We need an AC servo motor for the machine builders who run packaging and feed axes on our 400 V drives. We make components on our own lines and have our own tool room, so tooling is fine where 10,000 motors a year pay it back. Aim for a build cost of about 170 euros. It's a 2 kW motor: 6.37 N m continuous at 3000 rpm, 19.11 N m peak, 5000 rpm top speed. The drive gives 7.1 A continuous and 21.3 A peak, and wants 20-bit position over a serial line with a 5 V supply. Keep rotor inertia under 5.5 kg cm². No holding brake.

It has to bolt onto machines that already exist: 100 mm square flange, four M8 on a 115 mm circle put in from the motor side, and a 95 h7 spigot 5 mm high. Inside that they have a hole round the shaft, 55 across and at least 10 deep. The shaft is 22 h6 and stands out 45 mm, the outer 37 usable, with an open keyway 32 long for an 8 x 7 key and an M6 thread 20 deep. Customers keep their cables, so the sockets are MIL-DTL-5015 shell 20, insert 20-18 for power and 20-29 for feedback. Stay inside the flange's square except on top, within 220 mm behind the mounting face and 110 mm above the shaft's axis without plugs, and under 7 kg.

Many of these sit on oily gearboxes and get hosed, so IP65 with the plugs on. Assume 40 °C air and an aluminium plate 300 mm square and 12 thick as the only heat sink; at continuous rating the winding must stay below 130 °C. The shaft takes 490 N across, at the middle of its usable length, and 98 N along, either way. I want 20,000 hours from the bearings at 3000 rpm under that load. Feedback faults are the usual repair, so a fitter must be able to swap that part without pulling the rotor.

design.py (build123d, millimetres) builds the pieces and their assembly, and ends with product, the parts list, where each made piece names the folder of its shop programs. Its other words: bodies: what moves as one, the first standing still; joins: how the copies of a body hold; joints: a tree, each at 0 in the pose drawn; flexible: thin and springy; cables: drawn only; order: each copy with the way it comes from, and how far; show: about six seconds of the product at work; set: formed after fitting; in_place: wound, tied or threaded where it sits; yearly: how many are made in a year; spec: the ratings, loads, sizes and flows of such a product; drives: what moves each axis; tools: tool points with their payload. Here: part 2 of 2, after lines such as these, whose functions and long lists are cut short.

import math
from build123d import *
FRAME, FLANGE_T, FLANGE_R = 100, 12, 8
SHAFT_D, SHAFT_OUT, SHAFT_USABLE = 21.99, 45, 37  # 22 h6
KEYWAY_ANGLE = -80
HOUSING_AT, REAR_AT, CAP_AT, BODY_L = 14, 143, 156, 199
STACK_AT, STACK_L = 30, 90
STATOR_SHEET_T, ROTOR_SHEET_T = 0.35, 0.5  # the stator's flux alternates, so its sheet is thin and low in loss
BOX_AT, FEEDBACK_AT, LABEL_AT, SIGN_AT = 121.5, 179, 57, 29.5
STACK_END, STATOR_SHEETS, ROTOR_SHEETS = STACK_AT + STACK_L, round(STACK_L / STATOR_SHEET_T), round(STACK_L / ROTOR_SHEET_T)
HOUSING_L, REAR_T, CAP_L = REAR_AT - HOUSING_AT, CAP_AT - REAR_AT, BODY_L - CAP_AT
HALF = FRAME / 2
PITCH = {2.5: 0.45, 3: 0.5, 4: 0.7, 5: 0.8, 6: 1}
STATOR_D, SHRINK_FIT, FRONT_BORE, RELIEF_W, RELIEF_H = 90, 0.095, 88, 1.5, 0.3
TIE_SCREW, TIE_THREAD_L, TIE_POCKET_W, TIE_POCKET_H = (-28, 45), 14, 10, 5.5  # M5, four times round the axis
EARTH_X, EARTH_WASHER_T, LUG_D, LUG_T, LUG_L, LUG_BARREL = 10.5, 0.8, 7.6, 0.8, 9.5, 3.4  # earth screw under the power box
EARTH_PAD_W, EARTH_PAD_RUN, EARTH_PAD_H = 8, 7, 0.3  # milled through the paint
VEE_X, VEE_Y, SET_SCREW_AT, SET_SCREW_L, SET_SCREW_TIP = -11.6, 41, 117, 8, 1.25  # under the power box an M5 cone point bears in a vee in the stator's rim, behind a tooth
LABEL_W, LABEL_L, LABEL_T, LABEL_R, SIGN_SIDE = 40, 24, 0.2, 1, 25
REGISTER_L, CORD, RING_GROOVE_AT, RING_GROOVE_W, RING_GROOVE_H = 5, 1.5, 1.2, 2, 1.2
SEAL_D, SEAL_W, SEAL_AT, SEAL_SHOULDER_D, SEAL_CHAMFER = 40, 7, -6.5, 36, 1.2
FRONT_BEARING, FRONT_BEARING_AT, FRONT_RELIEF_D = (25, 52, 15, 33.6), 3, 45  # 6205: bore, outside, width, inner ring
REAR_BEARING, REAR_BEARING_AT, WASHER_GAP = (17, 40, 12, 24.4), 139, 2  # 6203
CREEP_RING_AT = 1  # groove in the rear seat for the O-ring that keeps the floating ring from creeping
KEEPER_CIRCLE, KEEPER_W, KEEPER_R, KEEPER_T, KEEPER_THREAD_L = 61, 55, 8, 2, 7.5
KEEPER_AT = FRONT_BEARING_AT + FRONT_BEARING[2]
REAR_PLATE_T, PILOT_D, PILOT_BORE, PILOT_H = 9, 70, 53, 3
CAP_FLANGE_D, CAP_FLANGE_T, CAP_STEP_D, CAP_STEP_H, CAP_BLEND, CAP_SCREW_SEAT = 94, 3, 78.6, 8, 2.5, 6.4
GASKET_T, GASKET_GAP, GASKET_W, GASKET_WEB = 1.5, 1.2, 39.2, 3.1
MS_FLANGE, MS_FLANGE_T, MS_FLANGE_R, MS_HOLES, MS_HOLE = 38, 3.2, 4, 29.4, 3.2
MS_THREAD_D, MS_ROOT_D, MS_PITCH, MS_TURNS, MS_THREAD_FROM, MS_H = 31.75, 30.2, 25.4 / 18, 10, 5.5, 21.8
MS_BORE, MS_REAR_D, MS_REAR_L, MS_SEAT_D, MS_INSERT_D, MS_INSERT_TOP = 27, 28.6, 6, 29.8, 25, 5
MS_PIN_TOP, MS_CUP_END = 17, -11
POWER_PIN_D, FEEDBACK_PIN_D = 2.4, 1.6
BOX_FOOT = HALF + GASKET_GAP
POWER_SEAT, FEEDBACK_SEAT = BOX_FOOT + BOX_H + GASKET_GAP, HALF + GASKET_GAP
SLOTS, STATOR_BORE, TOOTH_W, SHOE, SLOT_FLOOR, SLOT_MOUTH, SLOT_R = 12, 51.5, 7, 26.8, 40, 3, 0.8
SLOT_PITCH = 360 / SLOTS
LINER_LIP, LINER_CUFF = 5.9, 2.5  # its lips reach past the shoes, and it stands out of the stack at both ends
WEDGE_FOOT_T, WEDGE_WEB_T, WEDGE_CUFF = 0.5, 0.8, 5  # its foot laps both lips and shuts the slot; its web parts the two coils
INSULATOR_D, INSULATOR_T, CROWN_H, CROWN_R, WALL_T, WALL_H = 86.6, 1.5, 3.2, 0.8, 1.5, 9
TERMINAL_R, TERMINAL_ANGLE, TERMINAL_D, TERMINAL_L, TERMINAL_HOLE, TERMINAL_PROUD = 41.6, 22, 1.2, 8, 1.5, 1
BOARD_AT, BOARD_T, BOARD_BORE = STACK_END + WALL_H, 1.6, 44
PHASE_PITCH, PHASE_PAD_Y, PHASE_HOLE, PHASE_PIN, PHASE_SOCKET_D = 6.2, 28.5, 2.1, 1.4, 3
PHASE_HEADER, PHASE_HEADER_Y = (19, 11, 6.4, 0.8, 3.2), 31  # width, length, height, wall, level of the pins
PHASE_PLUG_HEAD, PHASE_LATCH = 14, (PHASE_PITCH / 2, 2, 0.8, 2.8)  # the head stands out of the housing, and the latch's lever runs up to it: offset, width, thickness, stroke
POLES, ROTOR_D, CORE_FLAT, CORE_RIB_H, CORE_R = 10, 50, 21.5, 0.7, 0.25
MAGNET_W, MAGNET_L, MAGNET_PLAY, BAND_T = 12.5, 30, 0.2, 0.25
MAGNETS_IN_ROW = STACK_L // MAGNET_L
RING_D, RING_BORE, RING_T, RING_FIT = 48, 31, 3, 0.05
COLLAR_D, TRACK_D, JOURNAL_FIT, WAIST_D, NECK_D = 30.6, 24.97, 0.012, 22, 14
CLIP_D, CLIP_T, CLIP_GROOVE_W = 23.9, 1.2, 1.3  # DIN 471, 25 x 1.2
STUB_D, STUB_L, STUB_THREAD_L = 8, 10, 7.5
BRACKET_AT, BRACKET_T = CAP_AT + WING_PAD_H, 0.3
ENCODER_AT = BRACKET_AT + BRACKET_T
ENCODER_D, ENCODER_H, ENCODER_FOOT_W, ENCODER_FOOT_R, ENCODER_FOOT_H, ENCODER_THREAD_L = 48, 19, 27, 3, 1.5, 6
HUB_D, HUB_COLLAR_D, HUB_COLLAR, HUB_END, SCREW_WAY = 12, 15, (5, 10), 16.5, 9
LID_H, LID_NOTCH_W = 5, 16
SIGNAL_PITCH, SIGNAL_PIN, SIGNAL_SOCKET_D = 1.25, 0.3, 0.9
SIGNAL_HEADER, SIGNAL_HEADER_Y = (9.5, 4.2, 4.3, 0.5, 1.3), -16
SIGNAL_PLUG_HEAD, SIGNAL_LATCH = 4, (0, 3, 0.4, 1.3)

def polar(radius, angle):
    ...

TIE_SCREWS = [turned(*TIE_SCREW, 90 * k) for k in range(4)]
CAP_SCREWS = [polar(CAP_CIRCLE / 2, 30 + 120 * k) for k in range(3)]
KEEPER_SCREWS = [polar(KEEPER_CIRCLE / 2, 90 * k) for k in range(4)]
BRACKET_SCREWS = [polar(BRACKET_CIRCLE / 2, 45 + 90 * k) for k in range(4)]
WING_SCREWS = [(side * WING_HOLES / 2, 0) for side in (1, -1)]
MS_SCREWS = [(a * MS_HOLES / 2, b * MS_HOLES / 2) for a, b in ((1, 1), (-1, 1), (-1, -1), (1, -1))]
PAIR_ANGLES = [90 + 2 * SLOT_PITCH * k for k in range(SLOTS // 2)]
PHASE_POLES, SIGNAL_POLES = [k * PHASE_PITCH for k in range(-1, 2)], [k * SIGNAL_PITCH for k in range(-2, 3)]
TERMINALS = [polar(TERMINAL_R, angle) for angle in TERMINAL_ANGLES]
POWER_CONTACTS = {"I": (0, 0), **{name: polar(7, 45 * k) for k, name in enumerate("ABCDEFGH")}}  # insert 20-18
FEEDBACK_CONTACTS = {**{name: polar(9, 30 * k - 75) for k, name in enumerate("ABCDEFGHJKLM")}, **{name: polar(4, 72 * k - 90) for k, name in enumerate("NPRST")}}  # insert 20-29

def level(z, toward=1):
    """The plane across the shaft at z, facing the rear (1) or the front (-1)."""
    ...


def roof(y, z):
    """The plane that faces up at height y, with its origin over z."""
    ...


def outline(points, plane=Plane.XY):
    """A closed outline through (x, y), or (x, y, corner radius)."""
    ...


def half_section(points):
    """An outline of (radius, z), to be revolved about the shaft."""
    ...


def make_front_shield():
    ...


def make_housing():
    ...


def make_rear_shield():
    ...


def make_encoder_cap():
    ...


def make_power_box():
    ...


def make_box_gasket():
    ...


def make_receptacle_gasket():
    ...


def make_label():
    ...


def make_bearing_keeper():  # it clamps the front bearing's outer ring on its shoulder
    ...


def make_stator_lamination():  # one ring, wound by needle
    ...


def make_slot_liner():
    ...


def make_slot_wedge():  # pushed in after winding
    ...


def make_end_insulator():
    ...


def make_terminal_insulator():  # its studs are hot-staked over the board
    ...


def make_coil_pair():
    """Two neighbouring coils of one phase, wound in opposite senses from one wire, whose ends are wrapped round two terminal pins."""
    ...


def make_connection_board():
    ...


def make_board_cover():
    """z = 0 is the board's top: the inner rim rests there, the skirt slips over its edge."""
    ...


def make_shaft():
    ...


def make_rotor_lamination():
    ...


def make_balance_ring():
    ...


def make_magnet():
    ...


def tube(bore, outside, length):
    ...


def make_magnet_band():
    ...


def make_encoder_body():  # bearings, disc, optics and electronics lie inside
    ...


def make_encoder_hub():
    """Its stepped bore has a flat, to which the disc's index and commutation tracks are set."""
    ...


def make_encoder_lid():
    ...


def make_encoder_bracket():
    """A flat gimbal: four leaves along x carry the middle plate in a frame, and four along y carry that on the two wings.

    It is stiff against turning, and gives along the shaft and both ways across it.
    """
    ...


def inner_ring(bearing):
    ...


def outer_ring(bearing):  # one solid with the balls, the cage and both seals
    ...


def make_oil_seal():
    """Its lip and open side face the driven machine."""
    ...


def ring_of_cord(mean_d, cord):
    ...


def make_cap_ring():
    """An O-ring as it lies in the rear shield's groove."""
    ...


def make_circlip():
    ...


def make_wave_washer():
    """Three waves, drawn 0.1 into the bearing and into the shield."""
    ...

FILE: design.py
def cap_screw(d, length):
    """ISO 4762."""
    head, key = {3: (5.5, 2.5), 4: (7, 3), 5: (8.5, 4)}[d]
    edge, tip = d / 10, 0.12 * d
    with BuildPart() as screw:
        revolve(half_section([(0, -length), (d / 2 - tip, -length), (d / 2, tip - length), (d / 2, 0), (head / 2, 0), (head / 2, d - edge), (head / 2 - edge, d), (0, d)]), Axis.Z)
        with BuildSketch(level(d, -1)):
            RegularPolygon(key / 2, 6, major_radius=False)
        extrude(amount=0.55 * d, mode=Mode.SUBTRACT)
    return screw.part


def button_screw(d, length):
    """ISO 7380."""
    head, height, key = {2.5: (4.7, 1.4, 1.5), 3: (5.7, 1.65, 2), 4: (7.6, 2.2, 2.5)}[d]
    tip = 0.12 * d
    with BuildPart() as screw:
        revolve(half_section([(0, -length), (d / 2 - tip, -length), (d / 2, tip - length), (d / 2, 0), (head / 2, 0), (head / 2, 0.15 * height), (0.4 * head, 0.6 * height), (0.22 * head, height), (0, height)]), Axis.Z)
        with BuildSketch(level(height, -1)):
            RegularPolygon(key / 2, 6, major_radius=False)
        extrude(amount=0.6 * height, mode=Mode.SUBTRACT)
    return screw.part


def pan_screw(length):
    """ISO 7045 M3: its head is low enough for the cable plug's coupling nut to pass."""
    r, head, height, tip = 1.5, 2.8, 2.4, 0.36
    with BuildPart() as screw:
        revolve(half_section([(0, -length), (r - tip, -length), (r, tip - length), (r, 0), (head, 0), (head, 0.45 * height, 1), (0.57 * head, height, 1), (0, height)]), Axis.Z)
        for way in (0, 90):
            extrude(outline([(-r, height), (-r / 3, height / 4), (r / 3, height / 4), (r, height)], Plane.XZ.rotated((0, 0, way))), 0.35, both=True, mode=Mode.SUBTRACT)
    return screw.part


def set_screw(d, length):
    """ISO 4027; z = 0 is its top."""
    r, tip, edge = d / 2, SET_SCREW_TIP / 2, d / 10
    with BuildPart() as screw:
        revolve(half_section([(0, -length), (tip, -length), (r, r - tip - length), (r, -edge), (r - edge, 0), (0, 0)]), Axis.Z)
        with BuildSketch(level(0, -1)):
            RegularPolygon(d / 4, 6, major_radius=False)
        extrude(amount=0.6 * d, mode=Mode.SUBTRACT)
    return screw.part


def make_terminal_pin():
    r, edge = TERMINAL_D / 2, 0.3
    with BuildPart() as pin:
        revolve(half_section([(0, 0), (r - edge, 0), (r, edge), (r, TERMINAL_L - edge), (r - edge, TERMINAL_L), (0, TERMINAL_L)]), Axis.Z)
    return pin.part


def make_receptacle_shell():
    """z = 0 is the underside of the flange."""
    root, crest = MS_ROOT_D / 2, MS_THREAD_D / 2
    thread = [(r, MS_THREAD_FROM + MS_PITCH * (k + part)) for k in range(MS_TURNS) for r, part in ((root, 0), (crest, 0.33), (crest, 0.47), (root, 0.8))]
    with BuildPart() as shell:
        with BuildSketch():
            RectangleRounded(MS_FLANGE, MS_FLANGE, MS_FLANGE_R)
            Circle(MS_INSERT_D / 2, mode=Mode.SUBTRACT)
            with Locations(*MS_SCREWS):
                Circle(MS_HOLE / 2, mode=Mode.SUBTRACT)
        extrude(amount=MS_FLANGE_T)
        revolve(half_section([(MS_INSERT_D / 2, -MS_REAR_L), (MS_REAR_D / 2, -MS_REAR_L), (MS_REAR_D / 2, 1), (root, 1), *thread, (root, MS_H, 1.2),
                              (MS_BORE / 2, MS_H), (MS_BORE / 2, MS_INSERT_TOP), (MS_INSERT_D / 2, MS_INSERT_TOP)]), Axis.Z)
        with Locations((0, -MS_BORE / 2, MS_INSERT_TOP)):  # polarising key
            Box(2.2, 2, MS_H - MS_INSERT_TOP - 2, align=(Align.CENTER, Align.CENTER, Align.MIN))
    return shell.part


def receptacle_insert(contacts, pin_d):
    with BuildPart() as insert:
        with BuildSketch(level(-MS_REAR_L)):
            Circle(MS_INSERT_D / 2)
            with Locations(*contacts.values()):
                Circle(pin_d / 2, mode=Mode.SUBTRACT)
        extrude(amount=MS_REAR_L + MS_INSERT_TOP)
    return insert.part


def contact(pin_d):
    """A pin with its solder cup."""
    r = pin_d / 2
    with BuildPart() as pin:
        revolve(half_section([(0, MS_CUP_END), (r + 0.3, MS_CUP_END), (r + 0.3, -MS_REAR_L), (r, -MS_REAR_L), (r, MS_PIN_TOP, 0.8 * r), (0, MS_PIN_TOP)]), Axis.Z)
    return pin.part


def header(size, latch, poles, pin):
    """A shroud that stands on z = 0 and opens toward +y, with a window for the plug's latch, which keys it too."""
    width, length, height, wall, axis = size
    on_board = (Align.CENTER, Align.MIN, Align.MIN)
    with BuildPart() as shroud:
        Box(width, length, height, align=on_board)
        with Locations((0, 2 * wall, wall)):
            Box(width - 2 * wall, length, height - 2 * wall, align=on_board, mode=Mode.SUBTRACT)
        with Locations((latch[0], 0.5 * length, height / 2)):
            Box(latch[1] + 0.4, 0.35 * length, height, align=on_board, mode=Mode.SUBTRACT)
        with BuildSketch(Plane.XZ):
            with Locations(*[(x, axis) for x in poles]):
                Rectangle(pin, pin)
        extrude(amount=-length, mode=Mode.SUBTRACT)
    return shroud.part


def header_pin(size, pin, leg, foot):
    """A square pin that leaves the back of the shroud, turns down at y = leg and ends at z = foot."""
    _, length, _, wall, axis = size
    half, tip = pin / 2, length - wall
    with BuildPart() as bar:
        extrude(outline([(leg - half, foot), (leg + half, foot), (leg + half, axis - half, half / 2), (tip, axis - half), (tip, axis + half), (leg - half, axis + half, pin + half / 2)], Plane.YZ), half, both=True)
    return bar.part


def plug(size, head, latch, poles, socket_d):
    """It lies in the header of that size. The latch is a lever that is rooted at the nose and ends in a thumb pad on the head."""
    width, length, height, wall, axis = size
    offset, lever_w, lever_t, stroke = latch
    nose, end, top, catch, barb = 2 * wall, length + head, height - wall - 0.05, 0.85 * length - 0.05, 0.35
    root, pad, on_board = nose + lever_t, end - 0.35 * head, (Align.CENTER, Align.MIN, Align.MIN)
    with BuildPart() as body:
        with Locations((0, nose, wall + 0.05)):
            Box(width - 2 * wall - 0.1, end - nose, height - 2 * wall - 0.1, align=on_board)
        with Locations((offset, root, top - lever_t - stroke)):
            Box(lever_w + 0.4, end, height, align=on_board, mode=Mode.SUBTRACT)
        lever = [(root, top - lever_t / 2), (catch - 0.3 * length, top - lever_t / 2), (catch, top - lever_t), (end, top - lever_t), (end, top + 1.5 * lever_t), (pad + lever_t, top + 1.5 * lever_t), (pad, top),
                 (catch, top), (catch, top + barb), (catch - 0.3 * length, top), (root, top)]
        extrude(outline(lever, Plane.YZ.offset(offset)), lever_w / 2, both=True)
        with BuildSketch(Plane.XZ):
            with Locations(*[(x, axis) for x in poles]):
                Circle(socket_d / 2)
        extrude(amount=-end, mode=Mode.SUBTRACT)
    return body.part


def plug_socket(size, head, pin, socket_d):
    """The contact that is crimped on a lead and grips the header's pin."""
    _, length, _, wall, axis = size
    mouth = Plane((0, 3 * wall, axis), x_dir=(1, 0, 0), z_dir=(0, 1, 0))
    with BuildPart() as socket:
        with BuildSketch(mouth):
            Circle(socket_d / 2)
        extrude(amount=length + head - 3 * wall)
        with BuildSketch(mouth):
            Rectangle(pin, pin)
        extrude(amount=length - 3 * wall, mode=Mode.SUBTRACT)
    return socket.part


def make_hot_surface_sign():
    """ISO 7010 W017, a triangle that points to the flange."""
    half, rise = SIGN_SIDE / 2, SIGN_SIDE * math.sqrt(3) / 4
    with BuildPart() as sign:
        extrude(outline([(-half, -rise, LABEL_R), (half, -rise, LABEL_R), (0, rise, LABEL_R)]), LABEL_T, dir=(0, 0, 1))
    return sign.part


def make_earth_lug():
    with BuildPart() as lug:
        with BuildSketch():
            Circle(LUG_D / 2)
            Rectangle(LUG_L, LUG_BARREL - 1, align=(Align.MAX, Align.CENTER))
            Circle(4.3 / 2, mode=Mode.SUBTRACT)
        extrude(amount=LUG_T)
        with Locations((2.2 - LUG_L, 0, LUG_BARREL / 2 + 0.1)):
            Cylinder(LUG_BARREL / 2, 4.4, rotation=(0, 90, 0))
    return lug.part


# ---------------------------------------------------------------- Assembly

MOTOR = Plane((0, 0, HALF), x_dir=(0, 1, 0), z_dir=(1, 0, 0)).location
ROTOR = MOTOR * Rot(0, 0, KEYWAY_ANGLE)
ENCODER = MOTOR * Pos(0, 0, ENCODER_AT)
FORWARD = Rot(0, 180, 0)
RING_MIDDLE = RING_GROOVE_AT + RING_GROOVE_W / 2
EARTH_SEAT = HALF - EARTH_PAD_H


def at(station, x=0.0, y=0.0):
    return MOTOR * Pos(x, y, station)


def on_top(station, height, x=0.0, y=0.0):
    return MOTOR * roof(height, station).location * Pos(x, y)


if __name__ == "__main__":
    stator_lamination, rotor_lamination, liner, wedge, coil_pair = make_stator_lamination(), make_rotor_lamination(), make_slot_liner(), make_slot_wedge(), make_coil_pair()
    magnet, balance_ring, shell, ms_gasket, terminal_pin = make_magnet(), make_balance_ring(), make_receptacle_shell(), make_receptacle_gasket(), make_terminal_pin()
    front_screw, rear_screw, box_screw, receptacle_screw = cap_screw(5, 20), cap_screw(5, 16), pan_screw(35), pan_screw(8)
    flange_screw, keeper_screw, bracket_screw, wing_screw = cap_screw(3, 8), button_screw(3, 8), button_screw(2.5, 5), cap_screw(3, 6)
    power_pin, feedback_pin = contact(POWER_PIN_D), contact(FEEDBACK_PIN_D)
    phase_pin, phase_socket = header_pin(PHASE_HEADER, PHASE_PIN, PHASE_PAD_Y - PHASE_HEADER_Y, -BOARD_T - 0.5), plug_socket(PHASE_HEADER, PHASE_PLUG_HEAD, PHASE_PIN, PHASE_SOCKET_D)
    signal_pin, signal_socket = header_pin(SIGNAL_HEADER, SIGNAL_PIN, -0.5, 0), plug_socket(SIGNAL_HEADER, SIGNAL_PLUG_HEAD, SIGNAL_PIN, SIGNAL_SOCKET_D)
    phase_port, signal_port = at(BOARD_AT + BOARD_T, 0, PHASE_HEADER_Y), ENCODER * Pos(0, SIGNAL_HEADER_Y, ENCODER_H) * Rot(0, 0, 180)
    assembly = Compound(children=[
        at(HOUSING_AT) * make_housing(),  # Housing-1
        at(0) * make_front_shield(),  # Front shield-1
        at(REAR_AT) * make_rear_shield(),  # Rear shield-1
        at(CAP_AT) * make_encoder_cap(),  # Encoder cap-1
        on_top(BOX_AT, BOX_FOOT) * make_power_box(),  # Power box-1
        on_top(BOX_AT, BOX_FOOT - GASKET_T) * make_box_gasket(),  # Box gasket-1
        on_top(SET_SCREW_AT, VEE_Y + SET_SCREW_TIP / 2 + SET_SCREW_L, VEE_X) * set_screw(5, SET_SCREW_L),  # Stator screw-1
        on_top(LABEL_AT, HALF) * make_label(),  # Label-1
        on_top(SIGN_AT, HALF) * make_hot_surface_sign(),  # Hot-surface sign-1
        *[at(TIE_POCKET_H, x, y) * FORWARD * front_screw for x, y in TIE_SCREWS],  # Front screw
        *[at(REAR_AT + REAR_PLATE_T - TIE_POCKET_H, x, y) * rear_screw for x, y in TIE_SCREWS],  # Rear screw
        *[at(CAP_AT + CAP_FLANGE_T, x, y) * flange_screw for x, y in CAP_SCREWS],  # Cap screw
        at(HOUSING_AT + RING_MIDDLE) * ring_of_cord(FRONT_BORE - CORD, CORD),  # Front O-ring-1
        at(REAR_AT - RING_MIDDLE) * ring_of_cord(STATOR_D - CORD, CORD),  # Rear O-ring-1
        at(CAP_AT - RING_GROOVE_H / 2) * make_cap_ring(),  # Cap O-ring-1
        at(REAR_AT + CREEP_RING_AT + RING_GROOVE_W / 2) * ring_of_cord(REAR_BEARING[1] + CORD, CORD),  # Bearing O-ring-1
        at(SEAL_AT) * make_oil_seal(),  # Oil seal-1
        at(SEAL_AT + 2.2) * ring_of_cord(TRACK_D + 5.4, 1.4),  # Seal spring-1
        at(FRONT_BEARING_AT) * outer_ring(FRONT_BEARING),  # Front bearing outer ring-1
        at(FRONT_BEARING_AT) * inner_ring(FRONT_BEARING),  # Front bearing inner ring-1
        at(REAR_BEARING_AT) * outer_ring(REAR_BEARING),  # Rear bearing outer ring-1
        at(REAR_BEARING_AT) * inner_ring(REAR_BEARING),  # Rear bearing inner ring-1
        at(KEEPER_AT) * Rot(0, 0, 45) * make_bearing_keeper(),  # Bearing keeper-1
        *[at(KEEPER_AT + KEEPER_T, x, y) * keeper_screw for x, y in KEEPER_SCREWS],  # Keeper screw
        at(REAR_BEARING_AT + REAR_BEARING[2]) * make_wave_washer(),  # Wave washer-1
        *[at(STACK_AT + k * STACK_L / STATOR_SHEETS) * stator_lamination for k in range(STATOR_SHEETS)],  # Stator lamination
        *[at(STACK_AT - LINER_CUFF) * Rot(0, 0, k * SLOT_PITCH) * liner for k in range(SLOTS)],  # Slot liner
        *[at(STACK_AT - WEDGE_CUFF) * Rot(0, 0, k * SLOT_PITCH) * wedge for k in range(SLOTS)],  # Slot wedge
        at(STACK_AT) * FORWARD * make_end_insulator(),  # End insulator-1
        at(STACK_END) * make_terminal_insulator(),  # Terminal insulator-1
        *[at(BOARD_AT + BOARD_T + TERMINAL_PROUD - TERMINAL_L, x, y) * terminal_pin for x, y in TERMINALS],  # Terminal pin
        *[at(STACK_AT) * Rot(0, 0, angle) * coil_pair for angle in PAIR_ANGLES],  # Coil pair
        at(BOARD_AT) * make_connection_board(),  # Connection board-1
        at(BOARD_AT + BOARD_T) * make_board_cover(),  # Board cover-1
        phase_port * header(PHASE_HEADER, PHASE_LATCH, PHASE_POLES, PHASE_PIN),  # Phase header-1
        *[phase_port * Pos(x, 0) * phase_pin for x in PHASE_POLES],  # Phase pin
        phase_port * plug(PHASE_HEADER, PHASE_PLUG_HEAD, PHASE_LATCH, PHASE_POLES, PHASE_SOCKET_D),  # Phase plug-1
        *[phase_port * Pos(x, 0) * phase_socket for x in PHASE_POLES],  # Phase socket
        on_top(BOX_AT, EARTH_SEAT, EARTH_X) * make_earth_lug(),  # Earth lug-1
        on_top(BOX_AT, EARTH_SEAT + LUG_T, EARTH_X) * tube(4.3, 8, EARTH_WASHER_T),  # Earth washer-1
        on_top(BOX_AT, EARTH_SEAT + LUG_T + EARTH_WASHER_T, EARTH_X) * button_screw(4, 6),  # Earth screw-1
        ROTOR * make_shaft(),  # Shaft-1
        *[ROTOR * Pos(0, 0, STACK_AT + k * ROTOR_SHEET_T) * rotor_lamination for k in range(ROTOR_SHEETS)],  # Rotor lamination
        *[ROTOR * Pos(0, 0, z) * balance_ring for z in (STACK_AT - RING_T, STACK_END)],  # Balance ring
        *[ROTOR * Pos(0, 0, STACK_AT + row * MAGNET_L) * Rot(0, 0, 360 / POLES * k) * magnet for row in range(MAGNETS_IN_ROW) for k in range(POLES)],  # Magnet
        at(STACK_AT) * make_magnet_band(),  # Magnet band-1
        at(FRONT_BEARING_AT - CLIP_T) * make_circlip(),  # Circlip-1
        ENCODER * make_encoder_body(),  # Encoder body-1
        ROTOR * Pos(0, 0, ENCODER_AT) * make_encoder_hub(),  # Encoder hub-1
        signal_port * header(SIGNAL_HEADER, SIGNAL_LATCH, SIGNAL_POLES, SIGNAL_PIN),  # Signal header-1
        *[signal_port * Pos(x, 0) * signal_pin for x in SIGNAL_POLES],  # Signal pin
        signal_port * plug(SIGNAL_HEADER, SIGNAL_PLUG_HEAD, SIGNAL_LATCH, SIGNAL_POLES, SIGNAL_SOCKET_D),  # Signal plug-1
        *[signal_port * Pos(x, 0) * signal_socket for x in SIGNAL_POLES],  # Signal socket
        ENCODER * Pos(0, 0, ENCODER_H) * make_encoder_lid(),  # Encoder lid-1
        at(BRACKET_AT) * make_encoder_bracket(),  # Encoder bracket-1
        *[at(BRACKET_AT, x, y) * FORWARD * bracket_screw for x, y in BRACKET_SCREWS],  # Bracket screw
        *[at(ENCODER_AT, x, y) * wing_screw for x, y in WING_SCREWS],  # Wing screw
        ENCODER * Pos(0, 0, HUB_END) * cap_screw(4, 12),  # Centre screw-1
        on_top(BOX_AT, POWER_SEAT - GASKET_GAP) * ms_gasket,  # Receptacle gasket-1
        on_top(BOX_AT, POWER_SEAT) * shell,  # Power receptacle-1
        on_top(BOX_AT, POWER_SEAT) * receptacle_insert(POWER_CONTACTS, POWER_PIN_D),  # Power insert-1
        *[on_top(BOX_AT, POWER_SEAT, x, y) * power_pin for x, y in POWER_CONTACTS.values()],  # Power contact
        *[on_top(BOX_AT, POWER_SEAT + MS_FLANGE_T, x, y) * box_screw for x, y in MS_SCREWS],  # Box screw
        on_top(FEEDBACK_AT, HALF) * ms_gasket,  # Receptacle gasket-2
        on_top(FEEDBACK_AT, FEEDBACK_SEAT) * shell,  # Feedback receptacle-1
        on_top(FEEDBACK_AT, FEEDBACK_SEAT) * receptacle_insert(FEEDBACK_CONTACTS, FEEDBACK_PIN_D),  # Feedback insert-1
        *[on_top(FEEDBACK_AT, FEEDBACK_SEAT, x, y) * feedback_pin for x, y in FEEDBACK_CONTACTS.values()],  # Feedback contact
        *[on_top(FEEDBACK_AT, FEEDBACK_SEAT + MS_FLANGE_T, x, y) * receptacle_screw for x, y in MS_SCREWS],  # Receptacle screw
    ])


# ---------------------------------------------------------------- Product

def copies(name, count):
    return [f"{name}-{k + 1}" for k in range(count)]


def point(station, x=0.0, y=0.0):
    return [station, x, HALF + y]


def put(names, way=None, travel=None):
    step = {"put": [names] if isinstance(names, str) else names}
    return step | {"from": way, "travel": travel} if way else step


REAR, FRONT, ABOVE, BELOW = [1, 0, 0], [-1, 0, 0], [0, 0, 1], [0, 0, -1]
STATOR_STACK, ROTOR_STACK = copies("Stator lamination", STATOR_SHEETS), copies("Rotor lamination", ROTOR_SHEETS)
MAGNETS, LINERS, COILS = copies("Magnet", POLES * MAGNETS_IN_ROW), copies("Slot liner", SLOTS), copies("Coil pair", SLOTS // 2)
POWER_UNIT = ["Power receptacle-1", "Power insert-1", *copies("Power contact", len(POWER_CONTACTS))]
FEEDBACK_UNIT = ["Feedback receptacle-1", "Feedback insert-1", *copies("Feedback contact", len(FEEDBACK_CONTACTS))]
WEDGES, TERMINAL_PINS = copies("Slot wedge", SLOTS), copies("Terminal pin", len(TERMINALS))
POWER_NAME = "circular receptacle MS3102A20-18P, 9 contacts, 500 V 23 A, conductive olive chromate"
FEEDBACK_NAME = "circular receptacle MS3102A20-29P, 17 contacts, conductive olive chromate"
ENCODER_NAME = "optical rotary encoder 48 mm, blind hollow shaft 8 with flat, 20 bit to 6000 rpm, RS-485, commutation tracks, offset memory, 5 V 0.1 A, to 105 C"
PHASE_PINS, PHASE_PLUG = copies("Phase pin", len(PHASE_POLES)), ["Phase plug-1", *copies("Phase socket", len(PHASE_POLES))]
SIGNAL_PINS, SIGNAL_PLUG = copies("Signal pin", len(SIGNAL_POLES)), ["Signal plug-1", *copies("Signal socket", len(SIGNAL_POLES))]
PHASE_HEADER_NAME = "locking header, 3 poles, pitch 6.2, right-angle, 600 V 23 A"
PHASE_PLUG_NAME = "locking plug, 3 poles, pitch 6.2, 600 V 23 A, with long release lever and crimp contacts"
SIGNAL_PLUG_NAME = "locking plug, 5 poles, pitch 1.25, 50 V 1 A, with thumb latch and crimp contacts"
ENCODER_UNIT = ["Encoder body-1", "Encoder hub-1", "Encoder lid-1", "Signal header-1", *SIGNAL_PINS]
SEAL_NAME = "oil seal 25 x 40 x 7 NBR with garter spring"
BLACK, OLIVE, BLACK_STEEL = "black paint", "#3b3f22 paint", "blackened steel"


def lead(d, finish, *path):
    return {"d": d, "finish": finish, "through": [["frame", place, way] for place, way in path]}


def cup(contacts, name, station, seat):
    x, y = contacts[name]
    return point(station - y, x, seat + MS_CUP_END)


# The leads lie in a loop inside the power box, so that box and receptacle lift off far enough to reach plug and lug: radius, angle, height, heading
SLACK = {"F": [(15, 200, 17.5, 120), (14.5, 115, 12, 30), (15, 45, 7.5, -40), (11, -30, 5, -150)],
         "I": [(11, 230, 13, 160), (15.5, 130, 5.5, 30), (9.5, 95, 5.5, -55)],
         "B": [(10.5, 255, 15.5, 160), (14, 155, 10.5, 60), (9, 95, 8, -35)],
         "E": [(11, 130, 1.5, 90), (15.5, 90, 1.5, 0), (11.5, 15, 5, -100), (4, -80, 6.5, 170)]}


def power_lead(start, name, finish):
    loop = []
    for radius, angle, height, heading in SLACK[name]:
        (x, y), (across, forward) = polar(radius, angle), polar(1, heading)
        loop.append((point(BOX_AT - y, x, HALF + height), [-forward, across, 0]))
    return lead(2.1, finish, start, *loop, (cup(POWER_CONTACTS, name, BOX_AT, POWER_SEAT), ABOVE))


def phase_lead(x, name, finish):
    return power_lead((point(BOARD_AT + BOARD_T + PHASE_HEADER[4], x, PHASE_HEADER_Y + PHASE_HEADER[1] + PHASE_PLUG_HEAD), ABOVE), name, finish)


def signal_lead(x, name, finish):
    """From the plug under the encoder, one and a half turns round behind its lid, and up to the receptacle: the cap can be laid aside with the plug in."""
    plug_at, plug_end = ENCODER_AT + ENCODER_H + SIGNAL_HEADER[4], SIGNAL_HEADER_Y - SIGNAL_HEADER[1] - SIGNAL_PLUG_HEAD
    radius, behind, loop = ENCODER_D / 2 - x, ENCODER_AT + ENCODER_H + LID_H + 3, []
    for k, angle in enumerate(range(-45, 406, 90)):
        loop.append((point(behind + k, *polar(radius, angle)), [0, *polar(1, angle + 90)]))
    return lead(0.9, finish, (point(plug_at, x, plug_end), BELOW), (point(plug_at + 4, x, plug_end - 4), REAR), *loop,
                (point(behind + 1, x, ENCODER_D / 2 + 6), FRONT), (cup(FEEDBACK_CONTACTS, name, FEEDBACK_AT, FEEDBACK_SEAT), ABOVE))


product = {
    "name": "AC servo motor, 2 kW, 400 V, 100 mm flange",
    "yearly": 10000,
    "pieces": {
        "Housing": {"folder": "housing", "material": "aluminium 6063-T6", "finish": BLACK},
        "Front shield": {"folder": "front_shield", "material": "aluminium A380", "finish": BLACK},  # its mounting face and spigot are turned bright after painting
        "Rear shield": {"folder": "rear_shield", "material": "aluminium A380", "finish": BLACK},
        "Encoder cap": {"folder": "encoder_cap", "material": "aluminium A380", "finish": BLACK},
        "Power box": {"folder": "power_box", "material": "aluminium A380", "finish": BLACK},
        "Box gasket": {"folder": "box_gasket", "material": "rubber NBR", "finish": "black rubber"},
        "Receptacle gasket": {"folder": "receptacle_gasket", "material": "rubber NBR", "finish": "black rubber"},
        "Label": {"folder": "label", "material": "PET", "finish": "#a9b2ba plastic"},
        "Bearing keeper": {"folder": "bearing_keeper", "material": "steel DC01", "finish": "zinc steel"},
        "Stator lamination": {"folder": "stator_lamination", "material": "electrical steel M270-35A", "finish": "steel"},
        "Slot liner": {"folder": "slot_liner", "material": "PET", "finish": "white plastic"},
        "Slot wedge": {"folder": "slot_wedge", "material": "PET", "finish": "#d8b56a plastic"},
        "End insulator": {"folder": "end_insulator", "material": "PBT-GF30 V0", "finish": "black plastic"},
        "Terminal insulator": {"folder": "terminal_insulator", "material": "PBT-GF30 V0", "finish": "black plastic", "set": True},
        "Connection board": {"folder": "connection_board", "material": "FR4", "finish": "green plastic"},
        "Board cover": {"folder": "board_cover", "material": "PA6-GF30 V0", "finish": "#e6dfc8 plastic"},
        "Shaft": {"folder": "shaft", "material": "steel C45", "finish": "steel"},
        "Rotor lamination": {"folder": "rotor_lamination", "material": "electrical steel M400-50A", "finish": "steel"},
        "Balance ring": {"folder": "balance_ring", "material": "brass C360", "finish": "brass"},  # drilled as each rotor's balance asks
        "Encoder bracket": {"folder": "encoder_bracket", "material": "stainless spring steel 301", "finish": "stainless steel"},
        "Encoder body": {"bought": ENCODER_NAME, "material": "aluminium 6061-T6", "finish": "aluminium", "grams": 62,
                         "threads": [{"male": False, "d": 2.5, "pitch": PITCH[2.5], "from": [x, y, 0], "to": [x, y, ENCODER_THREAD_L]} for x, y in BRACKET_SCREWS]},
        "Encoder hub": {"bought": ENCODER_NAME, "material": "stainless steel 303", "finish": "stainless steel", "grams": 14},
        "Encoder lid": {"bought": ENCODER_NAME, "material": "PBT-GF30", "finish": "black plastic", "grams": 6},
        "Coil pair": {"bought": "enamelled copper winding wire 0.8 mm, grade 2, class F, 2 x 54 turns", "material": "copper", "finish": "copper", "grams": 109},
        "Terminal pin": {"bought": "tinned terminal pin 1.2 x 8, barbed", "material": "phosphor bronze", "finish": "tin", "grams": 0.08},
        "Magnet": {"bought": "NdFeB rotor magnet N42SH, 30 x 12.5 x 3.5, nickel-plated", "finish": "nickel", "grams": 9.1},
        "Magnet band": {"bought": "resin-impregnated glass banding tape 0.25", "finish": "#d9c98f plastic", "grams": 6.5},
        "Front bearing outer ring": {"bought": "BEARING 6205", "grams": 88},
        "Front bearing inner ring": {"bought": "BEARING 6205", "grams": 40},
        "Rear bearing outer ring": {"bought": "BEARING 6203", "grams": 45},
        "Rear bearing inner ring": {"bought": "BEARING 6203", "grams": 20},
        "Circlip": {"bought": "circlip DIN 471 25 x 1.2", "material": "spring steel", "finish": BLACK_STEEL, "flexible": True, "grams": 1.9},
        "Wave washer": {"bought": "bearing preload wave spring 39.6 x 32.8 x 0.46, free height 5.1, 107 N at 2", "material": "spring steel", "finish": BLACK_STEEL, "flexible": True, "grams": 1.5},
        "Oil seal": {"bought": SEAL_NAME, "material": "rubber NBR", "finish": "black rubber", "grams": 7},
        "Seal spring": {"bought": SEAL_NAME, "material": "stainless spring steel 301", "finish": "stainless steel", "grams": 0.5},
        "Front O-ring": {"bought": "ORING 85x1.5", "material": "rubber NBR"},
        "Rear O-ring": {"bought": "ORING 87x1.5", "material": "rubber NBR"},
        "Cap O-ring": {"bought": "O-ring 80 x 1.5 NBR, laid in a shaped groove", "material": "rubber NBR", "finish": "black rubber", "grams": 0.6},
        "Bearing O-ring": {"bought": "ORING 40x1.5", "material": "rubber NBR"},
        "Power receptacle": {"bought": POWER_NAME, "material": "aluminium 6061-T6", "finish": OLIVE, "grams": 19},
        "Power insert": {"bought": POWER_NAME, "material": "bakelite", "finish": "black plastic", "grams": 7},
        "Power contact": {"bought": POWER_NAME, "material": "brass C360", "finish": "gold", "grams": 1.2},
        "Feedback receptacle": {"bought": FEEDBACK_NAME, "material": "aluminium 6061-T6", "finish": OLIVE, "grams": 19},
        "Feedback insert": {"bought": FEEDBACK_NAME, "material": "bakelite", "finish": "black plastic", "grams": 7},
        "Feedback contact": {"bought": FEEDBACK_NAME, "material": "brass C360", "finish": "gold", "grams": 0.5},
        "Phase header": {"bought": PHASE_HEADER_NAME, "material": "PA6 V0", "finish": "white plastic", "grams": 1},
        "Phase pin": {"bought": PHASE_HEADER_NAME, "material": "brass C260", "finish": "tin", "grams": 0.2},
        "Phase plug": {"bought": PHASE_PLUG_NAME, "material": "PA6 V0", "finish": "white plastic", "grams": 1},
        "Phase socket": {"bought": PHASE_PLUG_NAME, "material": "phosphor bronze", "finish": "tin", "grams": 0.4},
        "Signal header": {"bought": ENCODER_NAME, "material": "PA6 V0", "finish": "white plastic", "grams": 0.15},
        "Signal pin": {"bought": ENCODER_NAME, "material": "phosphor bronze", "finish": "tin", "grams": 0.005},
        "Signal plug": {"bought": SIGNAL_PLUG_NAME, "material": "PA6 V0", "finish": "white plastic", "grams": 0.15},
        "Signal socket": {"bought": SIGNAL_PLUG_NAME, "material": "phosphor bronze", "finish": "tin", "grams": 0.02},
        "Hot-surface sign": {"bought": "self-adhesive warning sign, hot surface, ISO 7010 W017, side 25", "material": "PET", "finish": "#f2b800 plastic", "grams": 0.07},
        "Earth lug": {"bought": "crimp ring terminal M4, 1.5 mm2, earth", "material": "copper", "finish": "tin", "grams": 0.7},
        "Earth washer": {"bought": "serrated lock washer DIN 6798 M4, captive on its screw", "material": "spring steel", "finish": "zinc steel", "grams": 0.2},
        # Every screw that has no lock washer carries a thread-locking patch.
        "Front screw": {"bought": "ISO4762 M5x20", "finish": BLACK_STEEL},
        "Rear screw": {"bought": "ISO4762 M5x16", "finish": BLACK_STEEL},
        "Cap screw": {"bought": "ISO4762 M3x8", "finish": BLACK_STEEL},
        "Box screw": {"bought": "ISO7045 M3x35", "finish": BLACK_STEEL},
        "Receptacle screw": {"bought": "ISO7045 M3x8", "finish": BLACK_STEEL},
        "Stator screw": {"bought": "cone-point set screw ISO 4027 M5x8", "material": "alloy steel 42CrMo4", "finish": BLACK_STEEL, "grams": 0.8,
                         "threads": [{"male": True, "d": 5, "pitch": PITCH[5], "from": [0, 0, 0], "to": [0, 0, 2 - SET_SCREW_L]}]},
        "Keeper screw": {"bought": "ISO7380 M3x8"},
        "Earth screw": {"bought": "ISO7380 M4x6"},
        "Centre screw": {"bought": "ISO4762 M4x12"},
        "Wing screw": {"bought": "ISO4762 M3x6"},
        "Bracket screw": {"bought": "ISO7380 M2.5x5"},
    },
    "bodies": {
        "frame": ["Housing-1"],
        "rotor": ["Shaft-1", *ROTOR_STACK, *MAGNETS, "Magnet band-1", *copies("Balance ring", 2), "Circlip-1", "Front bearing inner ring-1", "Rear bearing inner ring-1",
                  "Encoder hub-1", "Centre screw-1"],
    },

    "joins": [
        *[[a, b, "glue"] for stack in (STATOR_STACK, ROTOR_STACK) for a, b in zip(stack, stack[1:])],  # bonding varnish on the strip
        # The housing is shrunk on hot over a film of heat-curing epoxy, which keeps hold and heat path when the fit eases above 110 C, and gathers at the shoulder
        *[[lamination, "Housing-1", "press"] for lamination in STATOR_STACK[math.ceil(RELIEF_W / STATOR_SHEET_T):]], [STATOR_STACK[0], "Housing-1", "glue"],
        *[[lamination, "Shaft-1", "glue"] for lamination in ROTOR_STACK],  # retaining compound fills bore and keyway: no backlash when the torque reverses
        ["Balance ring-1", ROTOR_STACK[0], "glue"], ["Balance ring-2", ROTOR_STACK[-1], "glue"],
        ["End insulator-1", STATOR_STACK[0], "glue"], ["Terminal insulator-1", STATOR_STACK[-1], "glue"],  # the wound stator is dipped in varnish
        *[[wedge, liner, "glue"] for wedge, liner in zip(WEDGES, LINERS)],
        *[[coil, "Terminal insulator-1", "tie"] for coil in COILS],
        *[[pin, "Terminal insulator-1", "press"] for pin in TERMINAL_PINS],
        *[[COILS[k // 2], pin, "solder"] for k, pin in enumerate(TERMINAL_PINS)],
        ["Terminal insulator-1", "Connection board-1", "stake"],
        *[[name, "Connection board-1", "solder"] for name in TERMINAL_PINS + PHASE_PINS],
        ["Board cover-1", "Connection board-1", "glue"], ["Phase plug-1", "Phase header-1", "snap"],
        *[[ring, "Shaft-1", "press"] for ring in (*copies("Balance ring", 2), "Front bearing inner ring-1", "Rear bearing inner ring-1")],
        *[[name, ROTOR_STACK[int((k // POLES + 0.5) * MAGNET_L / ROTOR_SHEET_T)], "magnet"] for k, name in enumerate(MAGNETS)],  # each is also glued to all sixty laminations under it
        *[[name, "Magnet band-1", "glue"] for name in MAGNETS],  # the band's resin
        ["Oil seal-1", "Front shield-1", "press"], ["Front bearing outer ring-1", "Front shield-1", "press"], ["Label-1", "Housing-1", "glue"], ["Hot-surface sign-1", "Housing-1", "glue"],
        ["Box gasket-1", "Power box-1", "glue"], ["Receptacle gasket-1", "Power box-1", "glue"], ["Receptacle gasket-2", "Encoder cap-1", "glue"],  # the gaskets are self-adhesive
        ["Signal plug-1", "Signal header-1", "snap"],
    ],
    "joints": [{"name": "shaft", "type": "hinge", "on": "frame", "moves": "rotor", "at": point(FRONT_BEARING_AT + FRONT_BEARING[2] / 2), "axis": REAR}],
    "drives": [{"joint": "shaft", "by": ["Coil pair-1", "Magnet-1"], "rated": 6.37, "peak": 19.11, "speed": 5000 * 6, "brake": False}],
    "tools": [{"on": "Shaft-1", "at": point(SHAFT_USABLE / 2 - SHAFT_OUT), "payload_kg": 50}],
    # Rails, both from the drive in its cabinet, which also holds the fuses and the overload and stop circuits:
    #   400 V three-phase, 7.1 A rated, 21.3 A peak: power contacts F, I, B -> 1.5 mm2 leads -> phase plug -> connection board -> terminal pins -> U, V, W in star, two coil pairs in parallel each.
    #   Earth: power contact E -> 1.5 mm2 lead -> lug on a bare pad of the housing, with a screw of its own -> bare seats -> the box's four collars -> the receptacle's shell.
    #   5 V, 0.1 A: feedback contacts S and R -> signal plug -> encoder. A and B carry the serial line, L the shield.
    "cables": [
        *[phase_lead(x, name, finish) for x, name, finish in zip(PHASE_POLES, "FIB", ("red plastic", "white plastic", "black plastic"))],
        power_lead((point(BOX_AT, EARTH_X - LUG_L, EARTH_SEAT + LUG_BARREL / 2), [0, -1, 0]), "E", "green plastic"),
        *[signal_lead(x, name, finish) for x, name, finish in zip(SIGNAL_POLES, "LSRAB", ("grey plastic", "red plastic", "black plastic", "blue plastic", "white plastic"))],
    ],
    "order": [
        put("Housing-1"),
        {"group": "stator", "steps": [
            put(STATOR_STACK[0]), *[put(name, REAR, 2) for name in STATOR_STACK[1:]],
            put(LINERS, REAR, STACK_L + 2 * LINER_CUFF), put("End insulator-1", FRONT, 10),
            {"group": "terminals", "steps": [put("Terminal insulator-1"), put(TERMINAL_PINS, REAR, 10)]}, put("@terminals", REAR, 10),
            {"put": COILS, "in_place": "wound"}, put(WEDGES, FRONT, STACK_L + 2 * WALL_H),
            {"group": "connection", "steps": [put("Connection board-1"), put(["Phase header-1", *PHASE_PINS], REAR, 10)]},
            put("@connection", REAR, 10), put("Board cover-1", REAR, 20)]},
        # The stator drops into a smooth bore, on a mandrel that is clocked to its vee; the set screw follows when the housing is cold
        put("@stator", REAR, HOUSING_L), put("Stator screw-1", ABOVE, 15),
        {"group": "rotor", "steps": [
            put("Shaft-1"), put("Balance ring-1", FRONT, 80),
            *[put(name, REAR, BRACKET_AT + STUB_L + 2 - STACK_AT - k * ROTOR_SHEET_T) for k, name in enumerate(ROTOR_STACK)],  # they go on as one bonded stack
            *[put(name, [0, *polar(1, KEYWAY_ANGLE + 360 / POLES * k)], 10) for k, name in enumerate(MAGNETS)],
            put("Balance ring-2", REAR, 55), {"put": ["Magnet band-1"], "in_place": "wound"},
            put(["Rear bearing inner ring-1", "Rear bearing outer ring-1"], REAR, 35),
            # Bearing and keeper go into the shield on the bench, away from the magnets
            {"group": "front shield", "steps": [
                put("Front shield-1"), put(["Front bearing inner ring-1", "Front bearing outer ring-1"], REAR, 20),
                put("Bearing keeper-1", REAR, 10), put(copies("Keeper screw", 4), REAR, 15), put("Front O-ring-1", REAR, 10)]},
            # A sleeve through the seal's bore presses the inner ring on the shaft, and the circlip follows the same way
            put("@front shield", FRONT, 70), put("Circlip-1", FRONT, 55)]},
        put("@rotor", FRONT, 160), put(copies("Front screw", 4), FRONT, 35), put(["Oil seal-1", "Seal spring-1"], FRONT, 50),
        {"group": "rear shield", "steps": [put("Rear shield-1"), put("Rear O-ring-1", FRONT, 10), put("Wave washer-1", FRONT, 20), put("Bearing O-ring-1", FRONT, 10)]},
        put("@rear shield", REAR, 40), put(copies("Rear screw", 4), REAR, 30),
        # Box, gaskets and wired receptacle are one unit, which is held beside the window while plug and lug go in
        {"group": "outlet", "steps": [put("Power box-1"), put("Box gasket-1", BELOW, 10), put("Receptacle gasket-1", ABOVE, 10), put(POWER_UNIT, ABOVE, 20)]},
        put(PHASE_PLUG, ABOVE, 25), put("Earth lug-1", ABOVE, 10), put("Earth washer-1", ABOVE, 10), put("Earth screw-1", ABOVE, 12),
        put("@outlet", ABOVE, 15), put(copies("Box screw", 4), ABOVE, 60),
        {"group": "encoder", "steps": [put(ENCODER_UNIT), put("Encoder bracket-1", FRONT, 5), put(copies("Bracket screw", 4), FRONT, 10)]},
        # The flat phases the encoder to the magnets; the wings are screwed down last, where they lie.
        # Direct current from U to V then locks the rotor, and the angle that is left is written to the encoder's memory as its commutation offset.
        put("@encoder", REAR, 20), put("Centre screw-1", REAR, 30), put(copies("Wing screw", 2), REAR, 35),
        {"group": "cap", "steps": [put("Encoder cap-1"), put("Receptacle gasket-2", ABOVE, 10), put(FEEDBACK_UNIT, ABOVE, 20), put(copies("Receptacle screw", 4), ABOVE, 35)]},
        put("Cap O-ring-1", REAR, 35), put(SIGNAL_PLUG, BELOW, 15), put("@cap", REAR, 45), put(copies("Cap screw", 3), REAR, 50), put(["Label-1", "Hot-surface sign-1"], ABOVE, 10),
    ],
    "show": [{"move": {"shaft": 90}, "seconds": 0.7}, {"move": {"shaft": -90}, "seconds": 1}, {"move": {"shaft": 1080}, "seconds": 2.5, "steady": True}, {"move": {"shaft": 0}, "seconds": 1.8}],
    "spec": {
        "size": [BODY_L + SHAFT_OUT, FRAME, None], "grams": 6200, "volts": 400, "watts": 2000, "ip": 65,
        "mates": [["Front shield-1", "PCD 115"], ["Shaft-1", "M6"]],
        "loads": [{"on": "Shaft-1", "newtons": 490, "way": BELOW, "at": point(SHAFT_USABLE / 2 - SHAFT_OUT)}, {"on": "Shaft-1", "newtons": 98, "way": REAR, "at": point(-SHAFT_OUT)},
                  {"joint": "shaft", "newton_metres": 19.11}],
    },
}
